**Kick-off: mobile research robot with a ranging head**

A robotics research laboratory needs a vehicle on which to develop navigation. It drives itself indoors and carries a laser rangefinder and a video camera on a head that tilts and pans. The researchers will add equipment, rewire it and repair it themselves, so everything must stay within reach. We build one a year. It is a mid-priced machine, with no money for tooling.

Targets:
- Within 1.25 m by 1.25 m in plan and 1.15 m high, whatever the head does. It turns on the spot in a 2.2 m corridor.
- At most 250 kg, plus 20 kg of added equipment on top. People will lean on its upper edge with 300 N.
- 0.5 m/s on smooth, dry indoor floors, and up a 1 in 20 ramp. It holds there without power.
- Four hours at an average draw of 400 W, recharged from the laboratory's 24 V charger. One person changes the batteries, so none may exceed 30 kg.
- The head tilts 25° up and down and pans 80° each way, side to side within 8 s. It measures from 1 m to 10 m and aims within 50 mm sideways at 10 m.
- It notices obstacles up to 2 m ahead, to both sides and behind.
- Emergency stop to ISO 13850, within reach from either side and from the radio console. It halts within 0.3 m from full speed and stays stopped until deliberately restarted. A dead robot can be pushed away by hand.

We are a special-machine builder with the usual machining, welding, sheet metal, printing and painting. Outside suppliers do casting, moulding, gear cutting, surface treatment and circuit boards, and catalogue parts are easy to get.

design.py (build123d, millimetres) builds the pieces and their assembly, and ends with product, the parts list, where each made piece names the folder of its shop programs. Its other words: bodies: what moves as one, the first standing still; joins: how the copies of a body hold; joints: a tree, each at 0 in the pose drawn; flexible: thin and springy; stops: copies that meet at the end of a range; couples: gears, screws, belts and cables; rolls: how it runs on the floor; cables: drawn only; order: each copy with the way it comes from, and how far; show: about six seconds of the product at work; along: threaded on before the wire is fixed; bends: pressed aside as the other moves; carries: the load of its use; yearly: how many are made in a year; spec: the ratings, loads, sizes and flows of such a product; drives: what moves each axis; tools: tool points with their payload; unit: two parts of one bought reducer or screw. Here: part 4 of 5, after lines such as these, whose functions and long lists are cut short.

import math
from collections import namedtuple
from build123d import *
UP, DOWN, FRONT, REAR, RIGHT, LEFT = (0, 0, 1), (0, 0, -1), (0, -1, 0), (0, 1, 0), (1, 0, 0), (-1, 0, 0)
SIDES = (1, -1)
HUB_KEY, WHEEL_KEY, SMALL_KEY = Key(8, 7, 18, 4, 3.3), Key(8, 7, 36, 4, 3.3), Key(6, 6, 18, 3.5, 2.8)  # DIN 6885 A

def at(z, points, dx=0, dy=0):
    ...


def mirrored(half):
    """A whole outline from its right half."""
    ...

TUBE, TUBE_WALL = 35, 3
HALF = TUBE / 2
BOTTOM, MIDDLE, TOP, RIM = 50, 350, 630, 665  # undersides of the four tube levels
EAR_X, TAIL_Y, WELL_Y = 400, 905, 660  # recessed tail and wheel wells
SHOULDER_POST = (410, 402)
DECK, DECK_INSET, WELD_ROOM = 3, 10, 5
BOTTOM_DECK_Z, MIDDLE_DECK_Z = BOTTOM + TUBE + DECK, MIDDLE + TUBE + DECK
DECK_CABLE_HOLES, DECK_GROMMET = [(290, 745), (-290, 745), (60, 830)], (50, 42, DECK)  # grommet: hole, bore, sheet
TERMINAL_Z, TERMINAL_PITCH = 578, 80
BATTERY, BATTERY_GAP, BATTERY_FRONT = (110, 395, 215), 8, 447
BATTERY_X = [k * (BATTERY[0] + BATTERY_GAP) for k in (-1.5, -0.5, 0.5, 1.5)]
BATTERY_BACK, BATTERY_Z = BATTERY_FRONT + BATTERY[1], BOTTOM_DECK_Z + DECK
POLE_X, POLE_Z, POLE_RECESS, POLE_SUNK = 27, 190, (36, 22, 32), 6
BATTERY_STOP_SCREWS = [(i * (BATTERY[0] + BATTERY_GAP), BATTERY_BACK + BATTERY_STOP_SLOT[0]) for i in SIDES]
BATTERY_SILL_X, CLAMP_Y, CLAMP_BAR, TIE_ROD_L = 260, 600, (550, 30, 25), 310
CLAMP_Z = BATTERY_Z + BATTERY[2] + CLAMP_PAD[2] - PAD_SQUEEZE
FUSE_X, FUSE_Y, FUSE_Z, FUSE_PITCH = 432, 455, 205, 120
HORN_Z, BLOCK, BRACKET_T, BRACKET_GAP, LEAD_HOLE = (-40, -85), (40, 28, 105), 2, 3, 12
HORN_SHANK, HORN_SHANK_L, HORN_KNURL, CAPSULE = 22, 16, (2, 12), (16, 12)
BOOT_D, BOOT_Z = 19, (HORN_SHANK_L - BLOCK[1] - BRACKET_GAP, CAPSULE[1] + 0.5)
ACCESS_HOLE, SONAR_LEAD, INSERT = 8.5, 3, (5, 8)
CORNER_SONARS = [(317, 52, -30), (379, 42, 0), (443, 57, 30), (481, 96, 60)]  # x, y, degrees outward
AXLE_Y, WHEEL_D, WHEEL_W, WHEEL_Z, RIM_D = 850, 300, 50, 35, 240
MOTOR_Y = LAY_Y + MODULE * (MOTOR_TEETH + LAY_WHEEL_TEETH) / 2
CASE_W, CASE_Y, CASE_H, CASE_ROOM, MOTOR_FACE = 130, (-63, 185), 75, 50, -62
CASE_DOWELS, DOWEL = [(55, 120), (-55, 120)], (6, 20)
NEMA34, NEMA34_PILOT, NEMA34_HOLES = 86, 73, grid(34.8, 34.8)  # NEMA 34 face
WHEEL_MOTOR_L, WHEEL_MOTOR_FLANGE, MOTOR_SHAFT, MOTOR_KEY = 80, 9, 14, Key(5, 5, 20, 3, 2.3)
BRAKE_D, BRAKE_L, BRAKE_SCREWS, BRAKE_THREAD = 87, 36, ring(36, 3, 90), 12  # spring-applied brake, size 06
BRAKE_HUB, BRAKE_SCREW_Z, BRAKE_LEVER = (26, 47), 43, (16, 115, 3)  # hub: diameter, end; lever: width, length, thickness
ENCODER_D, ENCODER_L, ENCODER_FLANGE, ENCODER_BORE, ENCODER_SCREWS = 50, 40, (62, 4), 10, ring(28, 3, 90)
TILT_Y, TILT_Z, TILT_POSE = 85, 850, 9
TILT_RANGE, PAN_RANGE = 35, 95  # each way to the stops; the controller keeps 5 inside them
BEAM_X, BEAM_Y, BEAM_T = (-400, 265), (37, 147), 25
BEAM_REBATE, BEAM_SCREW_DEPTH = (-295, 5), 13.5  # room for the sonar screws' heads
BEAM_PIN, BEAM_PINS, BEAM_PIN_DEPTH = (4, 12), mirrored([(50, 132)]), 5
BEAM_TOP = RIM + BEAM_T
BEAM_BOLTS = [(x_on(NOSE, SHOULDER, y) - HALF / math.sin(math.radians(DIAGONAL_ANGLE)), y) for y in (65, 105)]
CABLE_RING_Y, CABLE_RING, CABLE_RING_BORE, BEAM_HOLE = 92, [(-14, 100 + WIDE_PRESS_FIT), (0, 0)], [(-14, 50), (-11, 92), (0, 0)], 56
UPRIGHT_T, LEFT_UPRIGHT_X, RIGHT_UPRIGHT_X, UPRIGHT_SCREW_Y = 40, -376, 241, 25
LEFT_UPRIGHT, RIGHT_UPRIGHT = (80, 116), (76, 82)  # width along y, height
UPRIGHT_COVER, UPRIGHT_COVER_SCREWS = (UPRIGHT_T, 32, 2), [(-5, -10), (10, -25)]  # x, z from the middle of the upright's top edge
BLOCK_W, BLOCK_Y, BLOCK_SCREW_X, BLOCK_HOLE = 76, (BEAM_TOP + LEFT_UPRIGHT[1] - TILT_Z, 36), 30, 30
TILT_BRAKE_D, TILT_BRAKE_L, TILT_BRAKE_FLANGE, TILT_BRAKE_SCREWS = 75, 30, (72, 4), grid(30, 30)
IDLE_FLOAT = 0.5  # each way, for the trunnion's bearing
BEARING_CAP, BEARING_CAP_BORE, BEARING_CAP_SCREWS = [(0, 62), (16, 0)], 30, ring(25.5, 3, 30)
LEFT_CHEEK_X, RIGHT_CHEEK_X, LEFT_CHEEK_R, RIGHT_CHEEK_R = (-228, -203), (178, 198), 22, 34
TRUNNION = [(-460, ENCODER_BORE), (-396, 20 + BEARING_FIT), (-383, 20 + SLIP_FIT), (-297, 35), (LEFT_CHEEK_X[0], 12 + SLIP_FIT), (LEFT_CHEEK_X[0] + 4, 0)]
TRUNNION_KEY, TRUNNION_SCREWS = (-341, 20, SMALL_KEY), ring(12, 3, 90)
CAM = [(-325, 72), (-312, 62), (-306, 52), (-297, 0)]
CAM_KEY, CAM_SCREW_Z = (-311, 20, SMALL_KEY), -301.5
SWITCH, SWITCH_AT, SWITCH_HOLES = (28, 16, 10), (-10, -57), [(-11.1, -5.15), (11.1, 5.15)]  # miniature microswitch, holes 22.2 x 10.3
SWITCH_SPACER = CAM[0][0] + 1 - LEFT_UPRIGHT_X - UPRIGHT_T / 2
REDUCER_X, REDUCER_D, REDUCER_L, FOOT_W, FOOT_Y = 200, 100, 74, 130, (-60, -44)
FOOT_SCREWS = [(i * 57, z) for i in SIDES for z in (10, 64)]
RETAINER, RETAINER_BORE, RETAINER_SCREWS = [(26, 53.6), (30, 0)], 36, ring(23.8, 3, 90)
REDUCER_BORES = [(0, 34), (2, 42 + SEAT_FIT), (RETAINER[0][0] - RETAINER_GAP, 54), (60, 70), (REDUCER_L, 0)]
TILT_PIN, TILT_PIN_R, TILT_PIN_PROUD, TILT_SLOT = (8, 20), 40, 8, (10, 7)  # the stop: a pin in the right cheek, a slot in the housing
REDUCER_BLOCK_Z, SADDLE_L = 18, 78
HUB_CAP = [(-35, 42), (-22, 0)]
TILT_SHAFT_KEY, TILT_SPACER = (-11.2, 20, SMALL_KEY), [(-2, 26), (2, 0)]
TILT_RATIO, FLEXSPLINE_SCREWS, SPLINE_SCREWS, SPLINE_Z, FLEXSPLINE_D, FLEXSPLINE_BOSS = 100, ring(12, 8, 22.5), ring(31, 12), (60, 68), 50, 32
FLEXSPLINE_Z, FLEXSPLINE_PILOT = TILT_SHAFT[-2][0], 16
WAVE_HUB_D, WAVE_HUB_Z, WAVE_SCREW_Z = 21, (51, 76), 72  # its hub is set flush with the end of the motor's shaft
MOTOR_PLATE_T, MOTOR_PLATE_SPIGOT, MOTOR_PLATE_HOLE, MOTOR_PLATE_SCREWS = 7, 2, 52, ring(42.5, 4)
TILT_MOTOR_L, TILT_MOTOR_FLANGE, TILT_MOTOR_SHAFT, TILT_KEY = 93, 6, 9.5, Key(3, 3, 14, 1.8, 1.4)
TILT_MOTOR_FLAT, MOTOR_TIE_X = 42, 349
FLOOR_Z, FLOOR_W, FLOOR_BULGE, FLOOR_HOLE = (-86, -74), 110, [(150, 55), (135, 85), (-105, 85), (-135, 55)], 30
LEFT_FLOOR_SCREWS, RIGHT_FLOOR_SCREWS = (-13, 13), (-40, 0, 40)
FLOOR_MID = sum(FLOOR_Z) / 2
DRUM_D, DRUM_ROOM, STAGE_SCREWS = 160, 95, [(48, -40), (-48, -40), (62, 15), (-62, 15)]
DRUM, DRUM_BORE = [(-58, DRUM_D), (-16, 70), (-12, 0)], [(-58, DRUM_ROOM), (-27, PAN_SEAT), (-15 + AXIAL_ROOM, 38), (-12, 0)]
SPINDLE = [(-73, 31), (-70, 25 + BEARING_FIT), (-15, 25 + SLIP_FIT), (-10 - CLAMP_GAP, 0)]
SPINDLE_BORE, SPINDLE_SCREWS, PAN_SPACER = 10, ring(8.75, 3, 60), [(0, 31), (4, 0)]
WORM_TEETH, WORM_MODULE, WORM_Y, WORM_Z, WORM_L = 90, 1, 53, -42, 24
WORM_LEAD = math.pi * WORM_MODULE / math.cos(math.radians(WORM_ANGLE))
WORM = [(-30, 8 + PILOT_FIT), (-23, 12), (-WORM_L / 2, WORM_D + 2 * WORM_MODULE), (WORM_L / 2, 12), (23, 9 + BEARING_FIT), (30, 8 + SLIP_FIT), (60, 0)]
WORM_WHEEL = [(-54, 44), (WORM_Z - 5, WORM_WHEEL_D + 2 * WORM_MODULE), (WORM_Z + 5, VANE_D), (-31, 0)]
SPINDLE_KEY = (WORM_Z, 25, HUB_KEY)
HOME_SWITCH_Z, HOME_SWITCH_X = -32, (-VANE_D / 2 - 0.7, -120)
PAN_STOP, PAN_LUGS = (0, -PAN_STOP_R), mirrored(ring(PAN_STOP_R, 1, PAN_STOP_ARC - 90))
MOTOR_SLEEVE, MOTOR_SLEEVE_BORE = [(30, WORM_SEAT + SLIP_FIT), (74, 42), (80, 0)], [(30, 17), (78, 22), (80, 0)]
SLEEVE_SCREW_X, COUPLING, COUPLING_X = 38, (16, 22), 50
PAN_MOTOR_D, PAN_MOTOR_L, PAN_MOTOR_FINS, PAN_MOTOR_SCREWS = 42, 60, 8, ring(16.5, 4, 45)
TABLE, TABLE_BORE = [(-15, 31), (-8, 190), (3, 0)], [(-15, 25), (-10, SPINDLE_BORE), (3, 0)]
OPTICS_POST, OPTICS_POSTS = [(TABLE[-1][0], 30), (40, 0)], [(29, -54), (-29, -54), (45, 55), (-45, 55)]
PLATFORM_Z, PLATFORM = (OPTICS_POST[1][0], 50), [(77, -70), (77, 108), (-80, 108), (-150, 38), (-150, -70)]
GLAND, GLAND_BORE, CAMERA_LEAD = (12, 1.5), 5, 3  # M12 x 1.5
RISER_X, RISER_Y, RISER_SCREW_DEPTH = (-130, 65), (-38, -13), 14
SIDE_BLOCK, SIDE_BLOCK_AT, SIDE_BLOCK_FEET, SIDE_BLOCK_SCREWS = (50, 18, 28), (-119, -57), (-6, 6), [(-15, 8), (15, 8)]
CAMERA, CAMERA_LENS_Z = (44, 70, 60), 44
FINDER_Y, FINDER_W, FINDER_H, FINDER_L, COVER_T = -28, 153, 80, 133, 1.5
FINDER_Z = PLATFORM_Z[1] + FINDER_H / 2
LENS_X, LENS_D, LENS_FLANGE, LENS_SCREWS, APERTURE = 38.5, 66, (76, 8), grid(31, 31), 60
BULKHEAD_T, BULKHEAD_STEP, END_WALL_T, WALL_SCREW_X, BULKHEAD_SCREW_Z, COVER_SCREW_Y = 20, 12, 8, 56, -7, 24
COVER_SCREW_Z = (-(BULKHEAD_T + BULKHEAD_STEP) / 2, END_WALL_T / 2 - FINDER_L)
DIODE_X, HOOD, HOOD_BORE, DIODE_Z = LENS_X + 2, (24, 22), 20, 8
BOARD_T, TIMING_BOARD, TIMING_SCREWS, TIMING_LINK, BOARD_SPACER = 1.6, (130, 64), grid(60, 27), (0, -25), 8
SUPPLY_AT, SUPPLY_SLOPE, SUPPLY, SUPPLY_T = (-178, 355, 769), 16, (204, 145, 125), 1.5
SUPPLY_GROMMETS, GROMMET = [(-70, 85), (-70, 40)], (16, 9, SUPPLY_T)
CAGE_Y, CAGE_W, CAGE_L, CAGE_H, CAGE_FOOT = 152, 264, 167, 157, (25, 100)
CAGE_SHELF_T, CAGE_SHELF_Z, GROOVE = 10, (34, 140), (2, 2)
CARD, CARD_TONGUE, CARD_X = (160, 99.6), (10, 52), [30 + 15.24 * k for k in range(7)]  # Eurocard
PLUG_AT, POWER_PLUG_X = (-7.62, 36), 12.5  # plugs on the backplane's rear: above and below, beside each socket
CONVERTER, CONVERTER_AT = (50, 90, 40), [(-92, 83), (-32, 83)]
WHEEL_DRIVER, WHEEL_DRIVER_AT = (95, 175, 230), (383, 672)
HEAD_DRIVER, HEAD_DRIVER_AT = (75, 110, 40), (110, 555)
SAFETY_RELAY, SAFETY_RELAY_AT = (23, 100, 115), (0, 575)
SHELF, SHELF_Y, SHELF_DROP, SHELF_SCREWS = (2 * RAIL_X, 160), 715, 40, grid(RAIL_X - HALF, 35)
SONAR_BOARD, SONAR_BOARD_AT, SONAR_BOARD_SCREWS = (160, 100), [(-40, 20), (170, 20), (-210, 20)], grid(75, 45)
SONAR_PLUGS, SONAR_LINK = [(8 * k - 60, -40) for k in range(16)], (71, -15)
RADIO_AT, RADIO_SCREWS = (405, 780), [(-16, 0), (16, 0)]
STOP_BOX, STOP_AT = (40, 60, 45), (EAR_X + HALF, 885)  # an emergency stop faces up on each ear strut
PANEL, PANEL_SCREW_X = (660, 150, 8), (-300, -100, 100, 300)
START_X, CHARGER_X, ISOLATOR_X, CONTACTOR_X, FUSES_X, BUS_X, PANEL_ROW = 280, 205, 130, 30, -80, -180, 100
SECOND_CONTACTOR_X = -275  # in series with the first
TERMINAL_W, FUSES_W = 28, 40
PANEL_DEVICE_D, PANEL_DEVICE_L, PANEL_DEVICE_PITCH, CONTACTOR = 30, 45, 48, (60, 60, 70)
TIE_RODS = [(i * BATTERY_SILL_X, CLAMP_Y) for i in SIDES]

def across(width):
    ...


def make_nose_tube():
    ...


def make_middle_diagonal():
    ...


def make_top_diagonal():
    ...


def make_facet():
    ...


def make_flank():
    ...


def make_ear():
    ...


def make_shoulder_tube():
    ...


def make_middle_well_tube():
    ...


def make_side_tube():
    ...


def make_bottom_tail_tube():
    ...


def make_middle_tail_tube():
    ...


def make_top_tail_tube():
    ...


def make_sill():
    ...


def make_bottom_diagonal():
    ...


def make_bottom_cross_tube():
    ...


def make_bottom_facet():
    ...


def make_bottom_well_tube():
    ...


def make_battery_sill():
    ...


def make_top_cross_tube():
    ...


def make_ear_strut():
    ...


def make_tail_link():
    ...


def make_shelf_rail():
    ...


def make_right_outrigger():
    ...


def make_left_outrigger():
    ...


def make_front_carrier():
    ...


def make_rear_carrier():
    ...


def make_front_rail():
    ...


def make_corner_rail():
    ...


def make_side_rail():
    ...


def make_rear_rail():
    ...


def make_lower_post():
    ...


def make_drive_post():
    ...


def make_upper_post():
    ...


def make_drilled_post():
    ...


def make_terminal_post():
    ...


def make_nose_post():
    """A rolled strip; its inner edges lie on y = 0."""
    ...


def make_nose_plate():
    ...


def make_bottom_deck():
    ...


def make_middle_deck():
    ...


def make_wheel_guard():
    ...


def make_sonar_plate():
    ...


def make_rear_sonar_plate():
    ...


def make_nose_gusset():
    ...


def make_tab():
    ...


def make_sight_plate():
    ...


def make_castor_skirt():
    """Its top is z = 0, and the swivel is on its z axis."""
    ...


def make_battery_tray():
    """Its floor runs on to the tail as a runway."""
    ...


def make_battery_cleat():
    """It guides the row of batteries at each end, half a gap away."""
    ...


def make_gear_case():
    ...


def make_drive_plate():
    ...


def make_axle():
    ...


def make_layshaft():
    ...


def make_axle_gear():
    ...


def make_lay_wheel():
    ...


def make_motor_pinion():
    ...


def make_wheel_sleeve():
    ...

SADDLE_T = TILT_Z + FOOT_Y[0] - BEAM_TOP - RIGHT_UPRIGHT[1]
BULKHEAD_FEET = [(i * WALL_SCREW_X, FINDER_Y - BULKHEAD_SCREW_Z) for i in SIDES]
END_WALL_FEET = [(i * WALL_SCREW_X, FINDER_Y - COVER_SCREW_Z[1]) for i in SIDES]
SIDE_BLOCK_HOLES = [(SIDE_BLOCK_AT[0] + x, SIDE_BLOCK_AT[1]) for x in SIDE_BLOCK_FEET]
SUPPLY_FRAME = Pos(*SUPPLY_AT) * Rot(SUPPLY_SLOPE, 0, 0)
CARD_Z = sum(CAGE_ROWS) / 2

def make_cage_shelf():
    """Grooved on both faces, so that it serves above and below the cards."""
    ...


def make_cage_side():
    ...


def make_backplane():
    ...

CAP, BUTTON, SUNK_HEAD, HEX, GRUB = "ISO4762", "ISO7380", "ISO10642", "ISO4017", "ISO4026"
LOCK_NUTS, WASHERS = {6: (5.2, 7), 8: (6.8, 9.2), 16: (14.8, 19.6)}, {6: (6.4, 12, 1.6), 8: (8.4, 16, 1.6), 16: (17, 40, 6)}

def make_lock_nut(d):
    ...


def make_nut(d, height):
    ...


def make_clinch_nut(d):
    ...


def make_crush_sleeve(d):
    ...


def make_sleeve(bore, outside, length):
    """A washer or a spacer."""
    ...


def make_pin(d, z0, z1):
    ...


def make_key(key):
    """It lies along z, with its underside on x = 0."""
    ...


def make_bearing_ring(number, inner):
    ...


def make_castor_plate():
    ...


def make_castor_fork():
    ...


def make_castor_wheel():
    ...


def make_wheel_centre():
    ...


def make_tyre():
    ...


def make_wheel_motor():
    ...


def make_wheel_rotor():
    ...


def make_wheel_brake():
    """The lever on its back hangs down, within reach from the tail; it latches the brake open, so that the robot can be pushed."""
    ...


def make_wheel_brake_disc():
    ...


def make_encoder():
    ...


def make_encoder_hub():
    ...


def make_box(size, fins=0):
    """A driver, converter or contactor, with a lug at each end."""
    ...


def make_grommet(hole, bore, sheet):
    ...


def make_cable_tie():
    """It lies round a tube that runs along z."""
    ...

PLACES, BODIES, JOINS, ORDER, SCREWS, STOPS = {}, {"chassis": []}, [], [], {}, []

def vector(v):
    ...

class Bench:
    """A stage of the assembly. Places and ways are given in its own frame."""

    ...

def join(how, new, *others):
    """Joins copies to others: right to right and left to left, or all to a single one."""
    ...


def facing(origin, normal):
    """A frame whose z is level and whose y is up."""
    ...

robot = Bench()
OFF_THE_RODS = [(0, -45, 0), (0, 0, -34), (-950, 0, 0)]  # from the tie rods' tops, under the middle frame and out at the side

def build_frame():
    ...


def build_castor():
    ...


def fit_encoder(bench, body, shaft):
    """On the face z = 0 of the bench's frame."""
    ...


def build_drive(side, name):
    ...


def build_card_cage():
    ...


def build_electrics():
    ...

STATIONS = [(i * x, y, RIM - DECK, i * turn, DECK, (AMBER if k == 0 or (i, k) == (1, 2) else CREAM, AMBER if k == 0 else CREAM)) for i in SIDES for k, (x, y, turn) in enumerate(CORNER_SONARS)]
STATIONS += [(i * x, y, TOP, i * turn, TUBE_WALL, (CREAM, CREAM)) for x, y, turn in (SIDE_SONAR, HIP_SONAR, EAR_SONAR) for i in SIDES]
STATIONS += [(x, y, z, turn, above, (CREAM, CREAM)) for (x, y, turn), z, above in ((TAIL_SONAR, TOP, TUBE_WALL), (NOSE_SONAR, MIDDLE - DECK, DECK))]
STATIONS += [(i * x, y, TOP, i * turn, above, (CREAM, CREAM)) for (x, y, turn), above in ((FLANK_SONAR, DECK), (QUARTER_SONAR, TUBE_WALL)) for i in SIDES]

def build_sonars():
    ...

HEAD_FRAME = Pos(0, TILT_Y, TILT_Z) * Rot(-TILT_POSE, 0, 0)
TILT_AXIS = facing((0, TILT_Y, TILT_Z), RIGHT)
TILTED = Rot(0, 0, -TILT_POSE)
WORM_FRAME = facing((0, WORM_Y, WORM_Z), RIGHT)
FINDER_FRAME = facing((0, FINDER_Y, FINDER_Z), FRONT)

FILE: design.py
def build_pan_stage(cradle):
    cradle.put("Pan base")
    rotor = cradle.aside(body="turntable")
    spindle = rotor.put("Spindle")
    join("press", rotor.bearing("6005", Pos(0, 0, SPINDLE[1][0]), "turntable", "cradle")[:1], spindle)
    rotor.put("Pan spacer", Pos(0, 0, WORM_WHEEL[0][0] - PAN_SPACER[1][0]))
    join("press", rotor.key(*SPINDLE_KEY), spindle)
    rotor.put("Worm wheel")
    rotor.put("Pan spacer", Pos(0, 0, WORM_WHEEL[-1][0]))
    join("press", rotor.bearing("6005", Pos(0, 0, DRUM_BORE[1][0]), "turntable", "cradle")[:1], spindle)
    cradle.fit("pan spindle", rotor)
    housing = cradle.aside()
    drum = housing.put("Drum")
    join("press", housing.on(WORM_FRAME).bearing("608", Pos(0, 0, WORM[0][0]), "worm", "cradle", travel=140)[1:], drum)  # the worm slides into it
    stop_heads = housing.screws(CAP, 5, 12, at(DRUM[1][0], PAN_LUGS), UP)
    cradle.fit("drum", housing)
    cradle.screws(CAP, 5, 35, at(FLOOR_Z[0] + 5.5, STAGE_SCREWS), DOWN)

    shaft = cradle.on(WORM_FRAME)
    screw = shaft.aside(body="worm")
    worm = screw.put("Worm")
    join("press", screw.bearing("609", Pos(0, 0, WORM[4][0]), "worm", "cradle")[:1], worm)
    shaft.fit("worm", screw, travel=120, lead=WORM_LEAD, at=shaft.point(0, 0, 0))
    coupling = shaft.put("Coupling", Pos(0, 0, COUPLING_X), body="worm")
    motor = shaft.aside()
    _, spindle = motor.unit([("Pan motor", "cradle"), ("Pan rotor", "worm")], Pos(0, 0, MOTOR_SLEEVE[-1][0]) * Rot(0, 180, 0))
    motor.put("Motor sleeve", way=DOWN)
    motor.screws(SUNK_HEAD, 3, 10, at(MOTOR_SLEEVE[1][0], PAN_MOTOR_SCREWS), DOWN)
    shaft.fit("pan motor", motor, UP, 100)
    join("clamp", coupling, worm, [spindle])
    cradle.screws(GRUB, 5, 12, [(SLEEVE_SCREW_X, WORM_Y, WORM_Z + MOTOR_SLEEVE[0][1] / 2 + 12)], UP)
    switch = cradle.aside(facing((HOME_SWITCH_X[0], 0, HOME_SWITCH_Z), LEFT))
    switch.put("Home switch")
    switch.put("Thin nut M8x1", Pos(0, 0, DRUM_D / 2 + HOME_SWITCH_X[0]), DOWN, 50)
    cradle.fit("home switch", switch, LEFT, 60)
    return stop_heads


def build_reducer(head):
    reducer = head.aside(Pos(0, 0, REDUCER_X), "chassis")
    housing = reducer.put("Reducer housing")
    output = reducer.aside(TILTED, "cradle")
    shaft = output.put("Tilt shaft")
    join("press", output.bearing("7004 pair", Pos(0, 0, REDUCER_BORES[1][0]), "cradle", "chassis", DOWN)[:1], shaft)  # the hub cap's screw preloads it
    reducer.fit("tilt output", output)
    reducer.put("Retainer")
    reducer.screws(CAP, 3, 12, at(RETAINER[-1][0], RETAINER_SCREWS), UP)
    turning = reducer.on(TILTED, "cradle")
    turning.put("Tilt spacer", way=DOWN)
    join("press", turning.key(*TILT_SHAFT_KEY), shaft)
    reducer.unit([("Circular spline", "chassis"), ("Flexspline", "cradle", TILTED)])
    turning.screws(CAP, 5, 12, at(FLEXSPLINE_Z + 5, FLEXSPLINE_SCREWS), UP)
    reducer.screws(CAP, 3, 16, at(SPLINE_Z[1], SPLINE_SCREWS), UP)
    face = REDUCER_L + MOTOR_PLATE_T
    reducer.put("Motor plate", Pos(0, 0, REDUCER_L))
    reducer.screws(SUNK_HEAD, 4, 16, at(face, MOTOR_PLATE_SCREWS), UP)
    motor = reducer.aside()
    case, _ = motor.unit([("Tilt motor", "chassis"), ("Tilt rotor", "tilt rotor")], Pos(0, 0, face) * Rot(0, 180, 0))
    motor.put("Wave generator", way=DOWN, body="tilt rotor")
    motor.screws(GRUB, 4, 6, [(-TILT_MOTOR_SHAFT / 2 - 6, 0, WAVE_SCREW_Z)], LEFT, "tilt rotor")
    join("glue", motor.put("Tie mount", Plane((0, TILT_MOTOR_FLAT, MOTOR_TIE_X - REDUCER_X), UP, REAR).location, REAR), [case])
    reducer.fit("tilt motor", motor)
    reducer.screws(CAP, 5, 12, at(face + TILT_MOTOR_FLANGE, NEMA34_HOLES), UP)
    top = reducer.on(Pos(0, REDUCER_D / 2, REDUCER_BLOCK_Z) * Rot(-90, 0, 0))
    top.put("Motor terminal")
    top.screws(CAP, 3, 12, [(0, 0, 6)], UP)
    head.fit("reducer", reducer)
    cap = head.on(Pos(0, 0, REDUCER_X), "cradle")
    cap.put("Hub cap", way=DOWN, travel=20)
    cap.screws(CAP, 6, 18, [(0, 0, HUB_CAP[0][0] + 6.5)], DOWN)
    return housing

def build_idle_side(head):
    outer_face, inner_face = LEFT_UPRIGHT_X - UPRIGHT_T / 2, LEFT_UPRIGHT_X + UPRIGHT_T / 2
    turning = head.on(TILTED, "cradle")
    trunnion = turning.put("Trunnion", way=DOWN)
    turning.screws(CAP, 5, 30, at(LEFT_CHEEK_X[1] - 5.5, TRUNNION_SCREWS), UP)
    join("press", turning.key(*CAM_KEY), trunnion)
    turning.put("Tilt cam", way=DOWN, travel=180)
    turning.screws(GRUB, 5, 12, [(0, TRUNNION[2][1] / 2 + 12, CAM_SCREW_Z)], REAR)
    join("press", turning.key(*TRUNNION_KEY), trunnion)
    bearing = head.aside(body="chassis")
    bearing.put("Bearing block", Pos(0, 0, outer_face))
    bearing.unit([("Tilt brake", "chassis"), ("Tilt brake disc", "cradle", TILTED)], Pos(0, 0, inner_face))
    bearing.screws(CAP, 4, 10, at(inner_face + TILT_BRAKE_FLANGE[1], TILT_BRAKE_SCREWS), UP)
    head.fit("bearing block", bearing, DOWN)
    join("press", head.bearing("6004", Pos(0, 0, outer_face + IDLE_FLOAT), "cradle", "chassis", DOWN)[:1], trunnion)
    cap = head.on(Pos(0, 0, outer_face) * Rot(0, 180, 0), "chassis")
    cap.put("Bearing cap")
    cap.screws(CAP, 4, 20, at(BEARING_CAP[-1][0] - 4.5, BEARING_CAP_SCREWS), UP)
    fit_encoder(cap.on(Pos(0, 0, BEARING_CAP[-1][0])), "cradle", trunnion)


def build_head():
    beam = robot.aside()
    plate = beam.put("Head beam", Pos(0, 0, RIM))
    join("press", beam.put("Cable ring", Pos(0, CABLE_RING_Y, BEAM_TOP)), plate)
    join("press", beam.put("Dowel 4x12", [Pos(x, y, BEAM_TOP - BEAM_PIN_DEPTH) for x, y in BEAM_PINS]), plate)
    uprights = [beam.put(name, Pos(x, TILT_Y, BEAM_TOP)) for name, x in (("Left upright", LEFT_UPRIGHT_X), ("Right upright", RIGHT_UPRIGHT_X))]
    beam.screws(CAP, 8, 25, [(x, TILT_Y + i * UPRIGHT_SCREW_Y, RIM + BEAM_SCREW_DEPTH) for x in (LEFT_UPRIGHT_X, RIGHT_UPRIGHT_X) for i in SIDES], DOWN)
    saddle = BEAM_TOP + RIGHT_UPRIGHT[1]
    beam.put("Saddle", Pos(0, TILT_Y, saddle))
    beam.screws(CAP, 8, 25, [(RIGHT_UPRIGHT_X, TILT_Y + i * UPRIGHT_SCREW_Y, saddle + SADDLE_T - 8.5) for i in SIDES], UP)
    join("glue", beam.put("Tie mount", facing((RIGHT_UPRIGHT_X - 4, TILT_Y - RIGHT_UPRIGHT[0] / 2, saddle - 12), FRONT), FRONT), uprights[1])
    cover = beam.on(facing((LEFT_UPRIGHT_X, TILT_Y - LEFT_UPRIGHT[0] / 2, BEAM_TOP + LEFT_UPRIGHT[1]), FRONT))
    cover.put("Upright cover")
    cover.screws(BUTTON, 3, 6, at(UPRIGHT_COVER[2], UPRIGHT_COVER_SCREWS), UP)
    switch = beam.on(TILT_AXIS * Pos(*SWITCH_AT, LEFT_UPRIGHT_X + UPRIGHT_T / 2))
    switch.put("Switch spacer", [Pos(x, y) for x, y in SWITCH_HOLES])
    switch.unit([("Limit switch", "chassis"), ("Switch lever", "chassis")], Pos(0, 0, SWITCH_SPACER))
    switch.screws(CAP, 3, 50, at(SWITCH_SPACER + SWITCH[2], SWITCH_HOLES), UP)
    robot.put("Crush sleeve M8", [Pos(x, y, TOP + TUBE_WALL) for x, y in BEAM_BOLTS], UP, 50)
    robot.put("Crush sleeve M8", [Pos(-x, y, TOP) for x, y in BEAM_BOLTS], DOWN, 50)  # the left diagonal is the right one turned over
    robot.fit("head beam", beam)
    robot.screws(CAP, 8, 65, at(BEAM_TOP - 8.5, mirrored(BEAM_BOLTS)), UP)
    robot.nuts(8, at(TOP, mirrored(BEAM_BOLTS)), DOWN, path=[(0, 0, -60), (0, -250, 0)])

    cradle = robot.aside(HEAD_FRAME, "cradle")
    floor = cradle.put("Cradle floor")
    join("glue", cradle.put("Tie mount", [facing((x, -FLOOR_W / 2, FLOOR_MID), FRONT) for x in (-124, -48)], FRONT), floor)
    stop_heads = build_pan_stage(cradle)
    head = Bench(TILT_AXIS, "cradle", cradle.steps)
    cheeks = head.on(TILTED)
    cheeks.put("Left cheek", way=DOWN)
    cheeks.screws(CAP, 5, 30, [(x, FLOOR_MID, LEFT_CHEEK_X[0] + 5.5) for x in LEFT_FLOOR_SCREWS], DOWN)
    right = cheeks.aside()
    cheek = right.put("Right cheek")
    stop_pin = right.put("Dowel 8x20", Pos(0, -TILT_PIN_R, RIGHT_CHEEK_X[1] + TILT_PIN_PROUD - TILT_PIN[1]))
    join("press", stop_pin, cheek)
    cheeks.fit("right cheek", right)
    cheeks.screws(CAP, 5, 25, [(x, FLOOR_MID, RIGHT_CHEEK_X[1] - 5.5) for x in RIGHT_FLOOR_SCREWS], UP)
    build_idle_side(head)
    housing = build_reducer(head)
    stop_screw = build_optics(cradle.on(body="turntable"))
    for i, stop_head in zip(SIDES, stop_heads):
        STOPS.append({"joint": "pan", "at": i * PAN_RANGE, "between": [*stop_screw, stop_head]})
        STOPS.append({"joint": "tilt", "at": TILT_POSE + i * TILT_RANGE, "between": [*stop_pin, *housing]})
    robot.fit("cradle", cradle, UP, 200)
    robot.screws(CAP, 6, 80, [(LEFT_UPRIGHT_X, TILT_Y + i * BLOCK_SCREW_X, TILT_Z + BLOCK_Y[1] - 12) for i in SIDES], UP)
    # The reducer's feet are tightened last, where its bearing pair has put them.
    robot.screws(CAP, 6, 30, [(REDUCER_X + z, TILT_Y + x, TILT_Z + FOOT_Y[1]) for x, z in FOOT_SCREWS], UP)


def build_optics(spindle):
    """Table, rangefinder and camera are built and calibrated on the bench; three screws from below hold them on the spindle."""
    table = spindle.aside()
    table.put("Table")
    stop_screw = table.screws(CAP, 5, 18, at(TABLE[-1][0], [PAN_STOP]), UP)
    optics = table.aside()
    optics.put("Platform")
    optics.put("Gland", Pos(0, 0, PLATFORM_Z[0]) * Rot(0, 180, 0), DOWN, 20)
    finder = optics.on(FINDER_FRAME)
    finder.put("Bulkhead", way=REAR)
    optics.put("Riser", way=DOWN)
    optics.screws(CAP, 4, 40, at(TABLE[-1][0] + RISER_SCREW_DEPTH, BULKHEAD_FEET), DOWN)
    board = finder.aside(Pos(0, 0, END_WALL_T + BOARD_SPACER - FINDER_L))
    timing = board.put("Timing board")
    for name, i in (("Laser diode", -1), ("Detector", 1)):
        join("solder", board.put(name, Pos(i * DIODE_X, 0, BOARD_T)), timing)
    board.put("Board spacer", [Pos(x, y, -BOARD_SPACER) for x, y in TIMING_SCREWS], DOWN)
    board.put("End wall", Pos(0, 0, -BOARD_SPACER - END_WALL_T), DOWN)
    board.screws(CAP, 3, 16, at(BOARD_T, TIMING_SCREWS), UP)
    optics.fit("timing board", board)
    optics.screws(CAP, 4, 18, at(PLATFORM_Z[0], END_WALL_FEET), DOWN)
    camera = optics.on(Pos(*SIDE_BLOCK_AT, PLATFORM_Z[1]))
    camera.put("Side block")
    optics.screws(CAP, 4, 16, at(PLATFORM_Z[0], SIDE_BLOCK_HOLES), DOWN)
    camera.put("Camera", Pos(0, SIDE_BLOCK[1] / 2))
    camera.screws(CAP, 4, 20, [(x, 6 - SIDE_BLOCK[1] / 2, z) for x, z in SIDE_BLOCK_SCREWS], FRONT)
    table.put("Optics post", [Pos(x, y) for x, y in OPTICS_POSTS])
    table.fit("optics", optics)
    table.screws(CAP, 5, 50, at(PLATFORM_Z[1] - 5.5, OPTICS_POSTS), UP)
    finder = table.on(FINDER_FRAME)
    for name, i in (("left", -1), ("right", 1)):
        finder.put("Light tube", Pos(i * LENS_X, 0))
        lens = finder.aside(Pos(i * LENS_X, 0))
        flange = lens.put("Lens flange")
        join("press", lens.put("Lens barrel"), flange)
        lens.put("Lens")
        lens.put("Lens ring")
        finder.fit(f"{name} lens", lens)
        finder.screws(CAP, 4, 10, at(LENS_FLANGE[1] - 4, LENS_SCREWS, i * LENS_X), UP)
    finder.put("Finder cover", way=REAR)
    for i in SIDES:
        finder.screws(BUTTON, 3, 6, [(i * FINDER_W / 2, COVER_SCREW_Y, z) for z in COVER_SCREW_Z], (i, 0, 0))
    spindle.fit("table", table)
    spindle.screws(CAP, 4, 70, at(SPINDLE[0][0], SPINDLE_SCREWS), DOWN)
    return stop_screw


def load_batteries():
    join("rests", robot.put("Battery", [Pos(x, BATTERY_BACK, BATTERY_Z) for x in BATTERY_X], REAR, 600), ["Battery tray-1"])
    robot.put("Battery stop", Pos(0, BATTERY_BACK, BATTERY_Z), REAR, 200)
    robot.put("Washer M6", [Pos(x, y, BATTERY_Z + DECK) for x, y in BATTERY_STOP_SCREWS], UP, 30)
    robot.screws(CAP, 6, 18, at(BATTERY_Z + DECK + WASHERS[6][2], BATTERY_STOP_SCREWS), UP)
    clamp = robot.aside(Pos(0, CLAMP_Y, CLAMP_Z))
    join("glue", clamp.put("Clamp bar"), clamp.put("Clamp pad", way=DOWN))
    robot.fit("battery clamp", clamp, [(0, 0, 40), *OFF_THE_RODS])
    robot.nuts(6, at(CLAMP_Z + CLAMP_BAR[2], TIE_RODS), UP, washer=False, path=[(0, 0, 15), *OFF_THE_RODS])


build_frame()
build_castor()
build_drive(1, "right")
build_drive(-1, "left")
build_card_cage()
build_electrics()
build_sonars()
build_head()
load_batteries()
ORDER += robot.steps

# ---------------------------------------------------------------- Wiring
# Rails:
#   24 V, 40 A   four 12 V 80 Ah blocks, two strings of two > main fuse > isolator; the charging socket lies behind the main fuse
#   24 V, 20 A   switched: isolator > two contactors in series > fuses of 15 A (right drivers) and 15 A (left drivers, camera unit)
#   24 V, 5 A    not switched: isolator > fuses of 3 A (12 V converter) and 5 A (5 V converter, stop loop)
#   0 V          the terminal block beside the fuses, with its four ways bridged
#   5 V, 8 A     converter in the cage > backplane > processor cards, axis cards, encoders
#   12 V, 3 A    converter in the cage > backplane > sonar boards, timing board, home switch, radio
# Stop loop:
#   fuse > left stop button and lever switch > right stop button and lever switch > the radio's stop relay > safety relay > 0 V
#   The safety relay feeds each contactor's coil through an output of its own. Its start input runs through the start button and both mirror contacts,
#   so it starts only when both contactors have opened
#   A button, a latched brake lever, the console's radio stop or a lost link drops both contactors, which cut the four drivers and let the three brakes
#   close. They stay down until the start button is pressed. The first one's auxiliary contact tells the radio's processor and the wheels' axis cards,
#   which cancel all moves
# Loads:
#   wheel motors 5.5 A, brakes 0.8 A    wheel drivers, 7 A; black cables through the middle deck
#   tilt motor 3 A, held to 0.85 A, brake 0.6 A    right head driver, 3.5 A; by the terminal on the reducer, and behind the beam
#   pan motor 1 A                       left head driver; the thick loop under the rim
#   wheel and tilt encoders, limit switch, home switch, step and direction lines    axis cards; grey cables to the backplane, black ones from the head
#   40 capsules                         sonar boards; one grey screened pair each
#   laser diode and detector            timing board; a lead through the hollow spindle
#   camera 3 W                          camera unit in the vented case, which has a serial lead to the first processor; a thin lead through the spindle
#   The pan only twists those two leads. They hang slack under the beam for the tilt, and part there at 6.5 mm plugs that pass the spindle one after the other
# Each cable is drawn as one line; its plugs, and the ties that hold it to the tubes every 150, are left out
CABLES = []
GREY, RED, BLACK_LEAD = "#9a9a94 plastic", "red plastic", "black rubber"


def cable(d, finish, *way, bend=None, gripped=0):
    """Straight runs between the corners of a way, rounded; a corner is a point on the chassis, or (body, point). Its gripped start stays straight."""
    bodies, spots = zip(*[(p[0], Vector(p[1])) if isinstance(p[0], str) else ("chassis", Vector(p)) for p in way])
    legs = [b - a for a, b in zip(spots, spots[1:])]
    through = [(bodies[0], spots[0], legs[0])]
    for k, (before, after) in enumerate(zip(legs, legs[1:]), 1):
        room = min(bend or 4 * d, min(0.9 * before.length, before.length - gripped) if k == 1 else 0.48 * before.length, after.length * (0.9 if k == len(legs) - 1 else 0.48))
        through += [(bodies[k], spots[k] - before.normalized() * room, before), (bodies[k], spots[k] + after.normalized() * room, after)]
    through.append((bodies[-1], spots[-1], legs[-1]))
    CABLES.append({"d": d, "finish": finish, "through": [[body, [round(c, 1) for c in p], vector(leg.normalized())] for body, p, leg in through]})


def on_head(body, *p):
    return (body, (HEAD_FRAME * Pos(*p)).position)


def on_supply(*p):
    return tuple((SUPPLY_FRAME * Pos(*p)).position)


def to_plug(slot, row, pin=0):
    """The last two corners of a way that ends on the backplane; row 1 is the upper plug, -1 the lower."""
    x, z = CARD_X[slot] + PLUG_AT[0], MIDDLE_DECK_Z + CARD_Z + row * PLUG_AT[1] + pin
    return (x, BUS_BACK + 50, z), (x, BUS_BACK, z)


def wire_power():
    z, over = BATTERY_Z + POLE_Z, BATTERY_Z + BATTERY[2] + 10
    minus, plus = ([x + i * POLE_X for x in BATTERY_X] for i in (-1, 1))

    def pole(x, reach):
        """From a pole toward the tail."""
        return (x, BATTERY_BACK - POLE_SUNK, z), (x, BATTERY_BACK + reach, z)

    for k in (0, 2):
        cable(8, BLACK_LEAD, *pole(plus[k], 30), *pole(minus[k + 1], 30)[::-1])
    cable(8, BLACK_LEAD, *pole(minus[0], 48), *pole(minus[2] - 4, 48)[::-1])
    cable(8, RED, *pole(plus[1], 30), (20, 895, over + 10), (150, 895, over + 10), *pole(plus[3] - 4, 30)[::-1])
    fuse = (FUSE_X - 18, FUSE_Y - 12)
    cable(8, RED, *pole(plus[3] + 4, 30), (215, 865, over + 22), (215, 700, over + 22), (320, 680, 320), (400, 600, 290), (372, 500, 250), (372, fuse[1], FUSE_Z + 27), (*fuse, FUSE_Z + 27))
    back, row, (hole_x, hole_y) = TAIL_Y + TUBE + PANEL[2] - PANEL_DEVICE_L, MIDDLE + PANEL_ROW, DECK_CABLE_HOLES[2]
    cable(8, RED, (*fuse, FUSE_Z - 27), (350, fuse[1], FUSE_Z - 27), (320, 560, 230), (300, 650, over), (hole_x + 10, 650, over), (hole_x + 10, hole_y, over), (hole_x + 10, hole_y, row - 7), (ISOLATOR_X, hole_y, row - 7), (ISOLATOR_X, back, row - 7))
    bus_y, coil, ways = TAIL_Y + TUBE - 12, TAIL_Y + TUBE - CONTACTOR[2], [row + dz for dz in (-25.5, -8.5, 8.5, 25.5)]
    (fuse_out, fuse_in), (zero_in, zero_out) = ([x + dx for dx in across(width)] for x, width in ((FUSES_X, FUSES_W), (BUS_X, TERMINAL_W)))

    def into(x, way, reach):
        """The last three corners of a way into the side of a block."""
        return (x + reach, 860, ways[way]), (x + reach, bus_y, ways[way]), (x, bus_y, ways[way])

    def feed(d, way, *run):
        """A red core from a fuse and a black one from 0 V, side by side."""
        for colour, x, i in ((RED, fuse_out, -1), (BLACK_LEAD, zero_out, 1)):
            cable(d, colour, *into(x, way, 16 * i)[::-1], *[(px, py, pz - i * 0.6 * d) for px, py, pz in run])

    cable(8, BLACK_LEAD, *pole(minus[2] + 4, 30), (hole_x - 10, 868, over + 14), (hole_x - 10, hole_y, MIDDLE + 10), (hole_x - 10, hole_y, 425), (-100, 845, 400), *into(zero_in, 0, -32))
    far_in, far_out, near_in = SECOND_CONTACTOR_X + 15, SECOND_CONTACTOR_X - 15, CONTACTOR_X + 15
    cable(8, RED, (ISOLATOR_X, back, row + 7), (ISOLATOR_X, 820, row + 15), (ISOLATOR_X, 820, row + 48), (far_in, 820, row + 48), (far_in, 820, row + 15), (far_in, coil, row + 15))
    cable(8, RED, (far_out, coil, row + 15), (far_out, 832, row + 15), (far_out, 832, row + 48), (near_in, 832, row + 48), (near_in, 832, row + 15), (near_in, coil, row + 15))
    for way in (0, 1):
        cable(4, RED, (CONTACTOR_X - 15, coil, row + 7 + 4 * way), (CONTACTOR_X - 15, 825, row + 7 + 4 * way), (fuse_in + 20, 825, ways[way]), *into(fuse_in, way, 20)[1:])
    for way, dz in ((2, 0), (3, 5)):
        cable(4, RED, (ISOLATOR_X - 9, back, row + dz), (ISOLATOR_X - 9, 865, row + dz), (100, 840, 510 + dz), (-10, 840, 510 + dz), *into(fuse_in, way, 20))
    cable(6, RED, (CHARGER_X, back, row - 6), (CHARGER_X, 865, row - 6), (ISOLATOR_X + 9, 865, row - 4), (ISOLATOR_X + 9, back, row - 4))
    cable(6, BLACK_LEAD, (CHARGER_X, back, row + 6), (CHARGER_X, 860, row + 6), (160, 825, 535), (-190, 825, 535), *into(zero_in, 3, -24))
    # The stop loop
    box, (x, y), z = STOP_AT[0] - STOP_BOX[0] / 2, STOP_AT, RIM + 20
    radio = RADIO_AT[1] + 60
    cable(3, RED, *into(fuse_out, 3, -11)[:0:-1], (fuse_out - 11, 890, 505), (-365, y - 10, 520), (-365, y - 10, z), (-box, y - 10, z))
    link = [(box, y + 10, z), (box - 30, y + 10, z), (box - 70, TAIL_Y + HALF, RIM + 2.5)]
    cable(5, "yellow plastic", *link, *[(-px, py, pz) for px, py, pz in reversed(link)])
    cable(3, RED, (x - 10, y - STOP_BOX[1] / 2, z + 10), (x - 10, radio, z + 10))
    relay_y = SAFETY_RELAY_AT[1] + SAFETY_RELAY[1] / 2
    cable(3, RED, (box - 12, radio, z), (box - 12, radio + 25, z), (350, 870, 600), (280, 850, 560), (6, 760, 560), (6, relay_y + 40, row + 35), (6, relay_y, row + 35))
    cable(3, RED, (START_X - 6, back, row), (START_X - 6, 800, row - 20), (-4, 800, row - 20), (-4, relay_y, row - 20))
    cable(3, RED, (START_X + 6, back, row - 6), (START_X + 6, 792, row - 26), (CONTACTOR_X, 792, row - 26), (CONTACTOR_X, coil, row - 22))
    # From the safety relay to each contactor: its coil and its mirror contact
    cable(5, GREY, (4, relay_y, row + 5), (4, 770, row + 5), (near_in, 815, row - 10), (near_in, coil, row - 10))
    cable(5, GREY, (-8, relay_y, row - 10), (-8, 680, row - 10), (SECOND_CONTACTOR_X, 800, row - 10), (SECOND_CONTACTOR_X, coil, row - 10))
    cable(3, BLACK_LEAD, (CONTACTOR_X - 15, coil, row - 15), (CONTACTOR_X - 15, 840, row - 15), (-150, 840, 412), *into(zero_in, 1, -14))
    cable(4, GREY, (CONTACTOR_X, coil, row + 22), (CONTACTOR_X, 780, row + 22), (40, 640, 505), (60, 440, 510), *to_plug(3, 1))
    for slot, pin in ((4, 5), (5, -5)):
        cable(3, GREY, *to_plug(3, 1, pin)[::-1], *to_plug(slot, -1, 5))
    x, y = WHEEL_DRIVER_AT
    rear, front = y + WHEEL_DRIVER[1] / 2, y - WHEEL_DRIVER[1] / 2
    for way, i in enumerate(SIDES):
        feed(4, way, (-130, 810, 480 + i * 10), (i * (x - 25), 810, 490), (i * (x - 25), rear, 490))
        head = (i * (HEAD_DRIVER_AT[0] + 20), HEAD_DRIVER_AT[1] + HEAD_DRIVER[1] / 2, MIDDLE_DECK_Z + 25)
        cable(6, BLACK_LEAD, (i * (x - WHEEL_DRIVER[0] / 2), 660, 580), (i * 290, 660, 560), (head[0], 660, head[2]), head)
    top = MIDDLE_DECK_Z + CAGE_SHELF_Z[0] + CAGE_SHELF_T + 25
    for k, (x, y) in enumerate(CONVERTER_AT):
        end, inlet = CAGE_Y + y + CONVERTER[1] / 2, MIDDLE_DECK_Z + CARD_Z + 10 * k - 5
        feed(3, 3 - k, (-50 + 12 * k, 700, top), (x - 10, 400, top), (x - 10, end, top))
        cable(5, RED, (x + 12, end, top), (x + 12, 365 - 12 * k, top), (POWER_PLUG_X, 365 - 12 * k, inlet), (POWER_PLUG_X, BUS_BACK, inlet))
    grommet = SUPPLY_GROMMETS[1]
    cable(7, BLACK_LEAD, (-(WHEEL_DRIVER_AT[0] - 20), front, 560), (-340, 520, 560), (-200, 300, 490), (-205, 215, 500), (-245, 190, 560), (-270, 215, 700), on_supply(grommet[0], -70, grommet[1]), on_supply(grommet[0], 20, grommet[1]), on_supply(-55, 45, grommet[1]), bend=45)


def wire_drives():
    x, y = WHEEL_DRIVER_AT
    rear, front = y + WHEEL_DRIVER[1] / 2, y - WHEEL_DRIVER[1] / 2
    hole_x, hole_y = DECK_CABLE_HOLES[0]
    motor_x, motor_z = EAR_X + TUBE + MOTOR_FACE - WHEEL_MOTOR_L / 2, WHEEL_D / 2 + MOTOR_Y
    for i in SIDES:
        cable(8, BLACK_LEAD, (i * x, rear, 450), (i * x, 810, 450), (i * (hole_x + 8), 810, 450), (i * (hole_x + 8), hole_y, 430), (i * (hole_x + 8), hole_y, motor_z), (i * motor_x, 770, motor_z), (i * motor_x, AXLE_Y - NEMA34 / 2, motor_z))
        brake_x = motor_x - (WHEEL_MOTOR_L + BRAKE_L) / 2
        cable(4, BLACK_LEAD, (i * (x - 30), rear, 420), (i * (x - 30), 790, 420), (i * (hole_x - 8), 790, 420), (i * (hole_x - 8), hole_y + 8, 410), (i * (hole_x - 8), hole_y + 8, motor_z + 10), (i * brake_x, 780, motor_z + 10), (i * brake_x, AXLE_Y - BRAKE_D / 2 + 1, motor_z + 10))
        # The lever's switch is wired into the stop button's box above it
        box, box_y, switch_x, low = STOP_AT[0] - STOP_BOX[0] / 2, STOP_AT[1] - 3, brake_x - BRAKE_L / 2 + 6, motor_z - BRAKE_D / 2 - 5
        cable(4, BLACK_LEAD, (i * box, box_y, RIM + 20), (i * (box - 17), box_y, RIM + 20), (i * (box - 17), box_y, 470), (i * (hole_x + 2), 830, 440), (i * (hole_x + 2), hole_y + 14, 430),
              (i * (hole_x + 2), hole_y + 14, low), (i * switch_x, 805, low), (i * switch_x, AXLE_Y - BRAKE_LEVER[0] / 2, low))
        encoder_x, slot = EAR_X + TUBE - CASE_H - ENCODER_L / 2, 5 if i > 0 else 4
        cable(4, GREY, (i * encoder_x, AXLE_Y - ENCODER_D / 2, WHEEL_D / 2), (i * encoder_x, hole_y - 10, WHEEL_D / 2), (i * (hole_x - 8), hole_y - 10, 200), (i * (hole_x - 8), hole_y - 10, 420), (i * 190, 600, 440), (i * 190, 470, 445), *to_plug(slot, -1))
        cable(4, GREY, (i * x, front, 470), (i * x, 520, 470), *to_plug(slot, 1))
        cable(4, GREY, (i * (HEAD_DRIVER_AT[0] - 20), HEAD_FRONT, 412), (i * (HEAD_DRIVER_AT[0] - 20), 460, 412), *to_plug(6, 1, 4 * i))


def wire_head():
    end, terminal = REDUCER_X + REDUCER_L + MOTOR_PLATE_T + TILT_MOTOR_L, (REDUCER_X + REDUCER_BLOCK_Z, TILT_Y + 12, TILT_Z + REDUCER_D / 2 + 7)
    for k, colour in enumerate(("red", "white", "green", "black")):
        y, z = TILT_Y + 26 + 3 * k, TILT_Z + 18 - 4 * k
        cable(2.5, f"{colour} plastic", (end, y, z), (end + 45 - 5 * k, y + 15, z + 5), (end + 20, 175, 885 - 3 * k), (terminal[0] - 6 + 4 * k, 165, 880), (terminal[0] - 6 + 4 * k, 125, terminal[2]), (terminal[0] - 6 + 4 * k, *terminal[1:]), bend=25)
    cable(6, BLACK_LEAD, (terminal[0] + 11, TILT_Y + 6, terminal[2]), (terminal[0] + 35, 130, terminal[2]), (255, 175, 820), (250, 162, 690), (250, 162, 590), (240, 330, 570), (200, 400, 440), (HEAD_DRIVER_AT[0] + 20, 440, 412), (HEAD_DRIVER_AT[0] + 20, HEAD_FRONT, 412), bend=40)
    # The pan motor's lead hangs in a loop that gives the cradle its slack.
    motor_x = MOTOR_SLEEVE[-1][0] + 3
    cable(9, BLACK_LEAD, on_head("cradle", motor_x, WORM_Y + PAN_MOTOR_D / 2, WORM_Z), on_head("cradle", motor_x, 112, WORM_Z), on_head("cradle", -110, 112, WORM_Z), on_head("cradle", -185, 70, -5),
          (-235, 185, 760), (-262, 190, 560), (-285, 190, 440), (-288, 185, 365), (-510, 190, 250), (-320, 205, 410), (-200, 215, 495), (-185, 370, 450), (-HEAD_DRIVER_AT[0] - 20, 440, 412), (-HEAD_DRIVER_AT[0] - 20, HEAD_FRONT, 412), bend=50)
    cable(9, BLACK_LEAD, on_head("cradle", HOME_SWITCH_X[1], 0, HOME_SWITCH_Z), on_head("cradle", -165, 0, HOME_SWITCH_Z + 4), on_head("cradle", -190, 55, -18), (-205, 200, 760), (-170, 250, 620), (-60, 380, 590), (60, 420, 480), *to_plug(6, -1, 6), bend=35)

    def down_the_spindle(x):
        """From the table's top to the lowest point of the slack under the beam."""
        return on_head("turntable", x, 0, 10), on_head("turntable", x, 0, FLOOR_Z[0] - 25), (2 * x, CABLE_RING_Y, BEAM_TOP + 5), (2 * x, CABLE_RING_Y + 5, 560), (8 * x, 112, 470)

    board = FINDER_Y + FINDER_L - END_WALL_T - BOARD_SPACER - BOARD_T
    cable(GLAND_BORE, BLACK_LEAD, *[on_head("turntable", 0, y, FINDER_Z + TIMING_LINK[1]) for y in (board, 0)], on_head("turntable", 0, 0, 17), *down_the_spindle(1.7), (22, 138, 490), (22, 138, 585), (22, 370, 585), *to_plug(0, 1))
    x, z, grommet = SIDE_BLOCK_AT[0], PLATFORM_Z[1] + CAMERA_LENS_Z, SUPPLY_GROMMETS[0]
    back = SIDE_BLOCK_AT[1] + SIDE_BLOCK[1] / 2 + CAMERA[1]
    under_platform = [on_head("turntable", *p) for p in ((x, back, z), (x, 82, z), (x, 82, 25), (-60, 12, 13))]
    cable(CAMERA_LEAD, BLACK_LEAD, *under_platform, *down_the_spindle(-2.6), (-45, 138, 490), (-45, 138, 590), (-150, 230, 600), (-170, 240, 730), on_supply(grommet[0] - 1.7, -60, grommet[1]), on_supply(grommet[0] - 1.7, 35, grommet[1]), on_supply(-55, 75, grommet[1] + 10), on_supply(-55, 90, 70 + SUPPLY_T))
    cable(3, GREY, on_supply(-35, 70, 70 + SUPPLY_T), on_supply(-35, 60, grommet[1] + 5), on_supply(grommet[0] + 2.7, 25, grommet[1]), on_supply(grommet[0] + 2.7, -45, grommet[1]), (-200, 245, 740), (-155, 250, 610), (-50, 380, 578), (22, 420, 470), *to_plug(0, -1))
    # Encoder, brake and limit switch: down behind the left upright and along the beam
    encoder = (LEFT_UPRIGHT_X - UPRIGHT_T / 2 - BEARING_CAP[-1][0] - ENCODER_L / 2, TILT_Y + ENCODER_D / 2, TILT_Z)
    brake = (LEFT_UPRIGHT_X + (UPRIGHT_T + TILT_BRAKE_L) / 2, TILT_Y + TILT_BRAKE_D / 2, TILT_Z)
    switch = (CAM[0][0] + 6, TILT_Y + SWITCH_AT[0] + SWITCH[0] / 2, TILT_Z + SWITCH_AT[1])
    ends = [[(60, 410, 470), *to_plug(6, -1, -2)], [(HEAD_DRIVER_AT[0], 440, 420), (HEAD_DRIVER_AT[0], HEAD_FRONT, 420)], [(60, 410, 460), *to_plug(6, -1, -7)]]
    for k, (start, end) in enumerate(zip((encoder, brake, switch), ends)):
        y = BEAM_Y[1] + 4 + 4 * k
        cable(3, BLACK_LEAD, start, (start[0], y - 10, start[2]), (-388, y - 12, start[2] - 40), (-388, y, 675), (-110, y, 675), (-110, y + 20, 590), (-160, 340, 585 - 4 * k), (-165, 380, 520 + 5 * k), *end)


def wire_sonars():
    """Each capsule has its own screened pair; the front ones hang in bundles beside the nose post."""
    board_y, board_z = SHELF_Y + SONAR_BOARD_AT[0][1], TOP - SHELF_DROP + BOARD_SPACER + BOARD_T
    pins = HORN_SHANK_L - BLOCK[1] / 2 + 6
    used = [0, 0, 0]
    for k, (x, y, z, turn, _, _) in enumerate(STATIONS):
        station, i = Pos(x, y, z) * Rot(0, 0, turn), math.copysign(1, x)
        board = 2 if 90 < abs(turn) < 180 else int(x > 0 or y < TUBE * 2 and not x)  # the third board serves the rear corners
        for row, height in enumerate(HORN_Z):
            n, used[board] = used[board], used[board] + 1
            plug, plug_y = SONAR_BOARD_AT[board][0] + SONAR_PLUGS[n][0], board_y + SONAR_PLUGS[n][1]
            lead = [tuple((station * Pos(0, back, height)).position) for back in (pins, 38 + 5 * row)]
            a, b = 3.5 * (n % 3), 3.5 * (n // 3 % 3)
            if k < 2 * len(CORNER_SONARS):
                low = (-122 - a, 92 + b, 440 - 2 * b) if i < 0 else (4 + a, 105 + b, 470 - 4 * b)
                loop = [(-150 - 3 * a, 60, 400), (-165 - 2 * a, 60, 290 + 25 * n), (-115 - a, 50, 400), (-105, 100, 440)] if i < 0 and n < 3 else []
                run = [(i * 330, 125 + a, 608 - b), ((-135 if i < 0 else 55) + a, 100 + b, 604 - b), low, *loop, (low[0] + (25 if i < 0 else -25), 130, 575 + b), (plug / 2, 400, 600 + b), (plug, 620, 618)]
            elif not x and y < TUBE * 2:
                run = [(15 + a, 110, 200 + a), (150 + a, 60, 330), (110 + a, 100, 420), (100 + a, 130, 580), (plug / 2, 400, 612), (plug, 620, 618)]
            elif y < SHELF_Y:
                run = [(i * 400, 500 + a, 610), (i * 280, 540 + a, 615), (plug, 620, 618)]
            else:
                run = [(i * min(abs(x), 400), 835 + a, 612), (plug, 820, 618)] if x else [(plug, 840, 618)]
            cable(SONAR_LEAD, GREY, *lead, *run, (plug, plug_y, 618), (plug, plug_y, board_z), bend=30, gripped=-BOOT_Z[0])
    for (x, _), socket in zip(SONAR_BOARD_AT, ((1, 1), (2, 1), (1, -1))):
        link = (x + SONAR_LINK[0], board_y + SONAR_LINK[1])
        cable(5, GREY, (*link, board_z), (*link, 622), (link[0], 600, 622), *to_plug(*socket))
    # Supply, send, receive and ground of the radio, by way of the terminal block on the shoulder post
    x, y = SHOULDER_POST[0] + HALF + 12, SHOULDER_POST[1] - 14
    for k, colour in enumerate(("red", "white", "blue", "black")):
        z = TERMINAL_Z + 17 * k - 25.5
        cable(2.5, f"{colour} plastic", *to_plug(3, -1, 5 * k - 7.5)[::-1], (185, 360, 470 + 8 * k), (190, 200, 530 - 6 * k), (250 - 12 * k, 185, 440 + 10 * k), (215, 215, 425 + 8 * k), (300, 300, 480), (x, 350, z), (x, y, z), bend=35)
    cable(5, GREY, (x, y + 28, TERMINAL_Z + 25.5), (x + 5, 520, TERMINAL_Z + 25), (460, 700, 610), (460, 720, 700), (RADIO_AT[0], 740, RIM + 37), (RADIO_AT[0], RADIO_AT[1] + 10, RIM + 37))


BUS_BACK, HEAD_FRONT = CAGE_Y + CAGE_L + BOARD_T, HEAD_DRIVER_AT[1] - HEAD_DRIVER[1] / 2
wire_power()
wire_drives()
wire_head()
wire_sonars()


def copies(name, piece):
    return [place * piece for place in PLACES[name]]


if __name__ == "__main__":
    assembly = Compound(children=[
        *copies("Bottom cross tube", make_bottom_cross_tube()),  # Bottom cross tube
        *copies("Sill", make_sill()),  # Sill
        *copies("Bottom diagonal", make_bottom_diagonal()),  # Bottom diagonal
        *copies("Bottom facet", make_bottom_facet()),  # Bottom facet
        *copies("Battery sill", make_battery_sill()),  # Battery sill
        *copies("Bottom well tube", make_bottom_well_tube()),  # Bottom well tube
        *copies("Side tube", make_side_tube()),  # Side tube
        *copies("Bottom tail tube", make_bottom_tail_tube()),  # Bottom tail tube
        *copies("Lower post", make_lower_post()),  # Lower post
        *copies("Drive post", make_drive_post()),  # Drive post
        *copies("Wheel guard", make_wheel_guard()),  # Wheel guard
        *copies("Nose plate", make_nose_plate()),  # Nose plate
        *copies("Bottom deck", make_bottom_deck()),  # Bottom deck
        *copies("Clinch nut M4", make_clinch_nut(4)),  # Clinch nut M4
        *copies("Clinch nut M6", make_clinch_nut(6)),  # Clinch nut M6
        *copies("Battery tray", make_battery_tray()),  # Battery tray
        *copies("Battery cleat", make_battery_cleat()),  # Battery cleat
        *copies("Middle diagonal", make_middle_diagonal()),  # Middle diagonal
        *copies("Nose tube", make_nose_tube()),  # Nose tube
        *copies("Facet", make_facet()),  # Facet
        *copies("Flank", make_flank()),  # Flank
        *copies("Ear", make_ear()),  # Ear
        *copies("Shoulder tube", make_shoulder_tube()),  # Shoulder tube
        *copies("Middle well tube", make_middle_well_tube()),  # Middle well tube
        *copies("Middle tail tube", make_middle_tail_tube()),  # Middle tail tube
        *copies("Nose gusset", make_nose_gusset()),  # Nose gusset
        *copies("Terminal post", make_terminal_post()),  # Terminal post
        *copies("Drilled post", make_drilled_post()),  # Drilled post
        *copies("Upper post", make_upper_post()),  # Upper post
        *copies("Middle deck", make_middle_deck()),  # Middle deck
        *copies("Top diagonal", make_top_diagonal()),  # Top diagonal
        *copies("Top cross tube", make_top_cross_tube()),  # Top cross tube
        *copies("Ear strut", make_ear_strut()),  # Ear strut

        *copies("Top tail tube", make_top_tail_tube()),  # Top tail tube
        *copies("Tail link", make_tail_link()),  # Tail link
        *copies("Shelf rail", make_shelf_rail()),  # Shelf rail
        *copies("Right outrigger", make_right_outrigger()),  # Right outrigger
        *copies("Left outrigger", make_left_outrigger()),  # Left outrigger
        *copies("Front carrier", make_front_carrier()),  # Front carrier
        *copies("Rear carrier", make_rear_carrier()),  # Rear carrier
        *copies("Nose post", make_nose_post()),  # Nose post
        *copies("Front rail", make_front_rail()),  # Front rail
        *copies("Corner rail", make_corner_rail()),  # Corner rail
        *copies("Side rail", make_side_rail()),  # Side rail
        *copies("Rear rail", make_rear_rail()),  # Rear rail
        *copies("Sonar plate", make_sonar_plate()),  # Sonar plate
        *copies("Rear sonar plate", make_rear_sonar_plate()),  # Rear sonar plate
        *copies("Tab", make_tab()),  # Tab
        *copies("Sight plate", make_sight_plate()),  # Sight plate
        *copies("Deck grommet", make_grommet(*DECK_GROMMET)),  # Deck grommet
        *copies("Tie rod", make_pin(6, -TIE_ROD_L, 0)),  # Tie rod
        *copies("Crush sleeve M6", make_crush_sleeve(6)),  # Crush sleeve M6
        *copies("Lock nut M6", make_lock_nut(6)),  # Lock nut M6
        *copies("Nut M6", make_nut(6, LOCK_NUTS[6][0])),  # Nut M6
        *copies("Cable tie", make_cable_tie()),  # Cable tie
        *copies("Castor skirt", make_castor_skirt()),  # Castor skirt
        *copies("Castor plate", make_castor_plate()),  # Castor plate
        *copies("Castor fork", make_castor_fork()),  # Castor fork
        *copies("Castor wheel", make_castor_wheel()),  # Castor wheel
        *copies("Washer M8", make_sleeve(*WASHERS[8])),  # Washer M8
        *copies("Lock nut M8", make_lock_nut(8)),  # Lock nut M8
        *copies("Gear case", make_gear_case()),  # Gear case
        *copies("Bearing 6205 inner ring", make_bearing_ring("6205", True)),  # Bearing 6205 inner ring
        *copies("Bearing 6205 outer ring", make_bearing_ring("6205", False)),  # Bearing 6205 outer ring
        *copies("Bearing 6002 inner ring", make_bearing_ring("6002", True)),  # Bearing 6002 inner ring
        *copies("Bearing 6002 outer ring", make_bearing_ring("6002", False)),  # Bearing 6002 outer ring
        *copies("Dowel 6x20", make_pin(DOWEL[0], 0, DOWEL[1])),  # Dowel 6x20
        *copies("Layshaft", make_layshaft()),  # Layshaft
        *copies("Key 6x6x18", make_key(SMALL_KEY)),  # Key 6x6x18
        *copies("Lay wheel", make_lay_wheel()),  # Lay wheel
        *copies("Axle", make_axle()),  # Axle
        *copies("Key 8x7x18", make_key(HUB_KEY)),  # Key 8x7x18
        *copies("Axle gear", make_axle_gear()),  # Axle gear
        *copies("Drive plate", make_drive_plate()),  # Drive plate
        *copies("Wheel motor", make_wheel_motor()),  # Wheel motor
        *copies("Wheel rotor", make_wheel_rotor()),  # Wheel rotor
        *copies("Motor pinion", make_motor_pinion()),  # Motor pinion
        *copies("Wheel brake", make_wheel_brake()),  # Wheel brake
        *copies("Wheel brake disc", make_wheel_brake_disc()),  # Wheel brake disc
        *copies("Encoder", make_encoder()),  # Encoder
        *copies("Encoder hub", make_encoder_hub()),  # Encoder hub
        *copies("Crush sleeve M8", make_crush_sleeve(8)),  # Crush sleeve M8
        *copies("Wheel sleeve", make_wheel_sleeve()),  # Wheel sleeve
        *copies("Key 8x7x36", make_key(WHEEL_KEY)),  # Key 8x7x36
        *copies("Wheel centre", make_wheel_centre()),  # Wheel centre
        *copies("Tyre", make_tyre()),  # Tyre
        *copies("Washer M16", make_sleeve(*WASHERS[16])),  # Washer M16
        *copies("Lock nut M16", make_lock_nut(16)),  # Lock nut M16
        *copies("Cage shelf", make_cage_shelf()),  # Cage shelf
        *copies("Converter 5 V", make_box(CONVERTER, 6)),  # Converter 5 V
        *copies("Converter 12 V", make_box(CONVERTER, 6)),  # Converter 12 V
        *copies("Cage side", make_cage_side()),  # Cage side
        *copies("Backplane", make_backplane()),  # Backplane
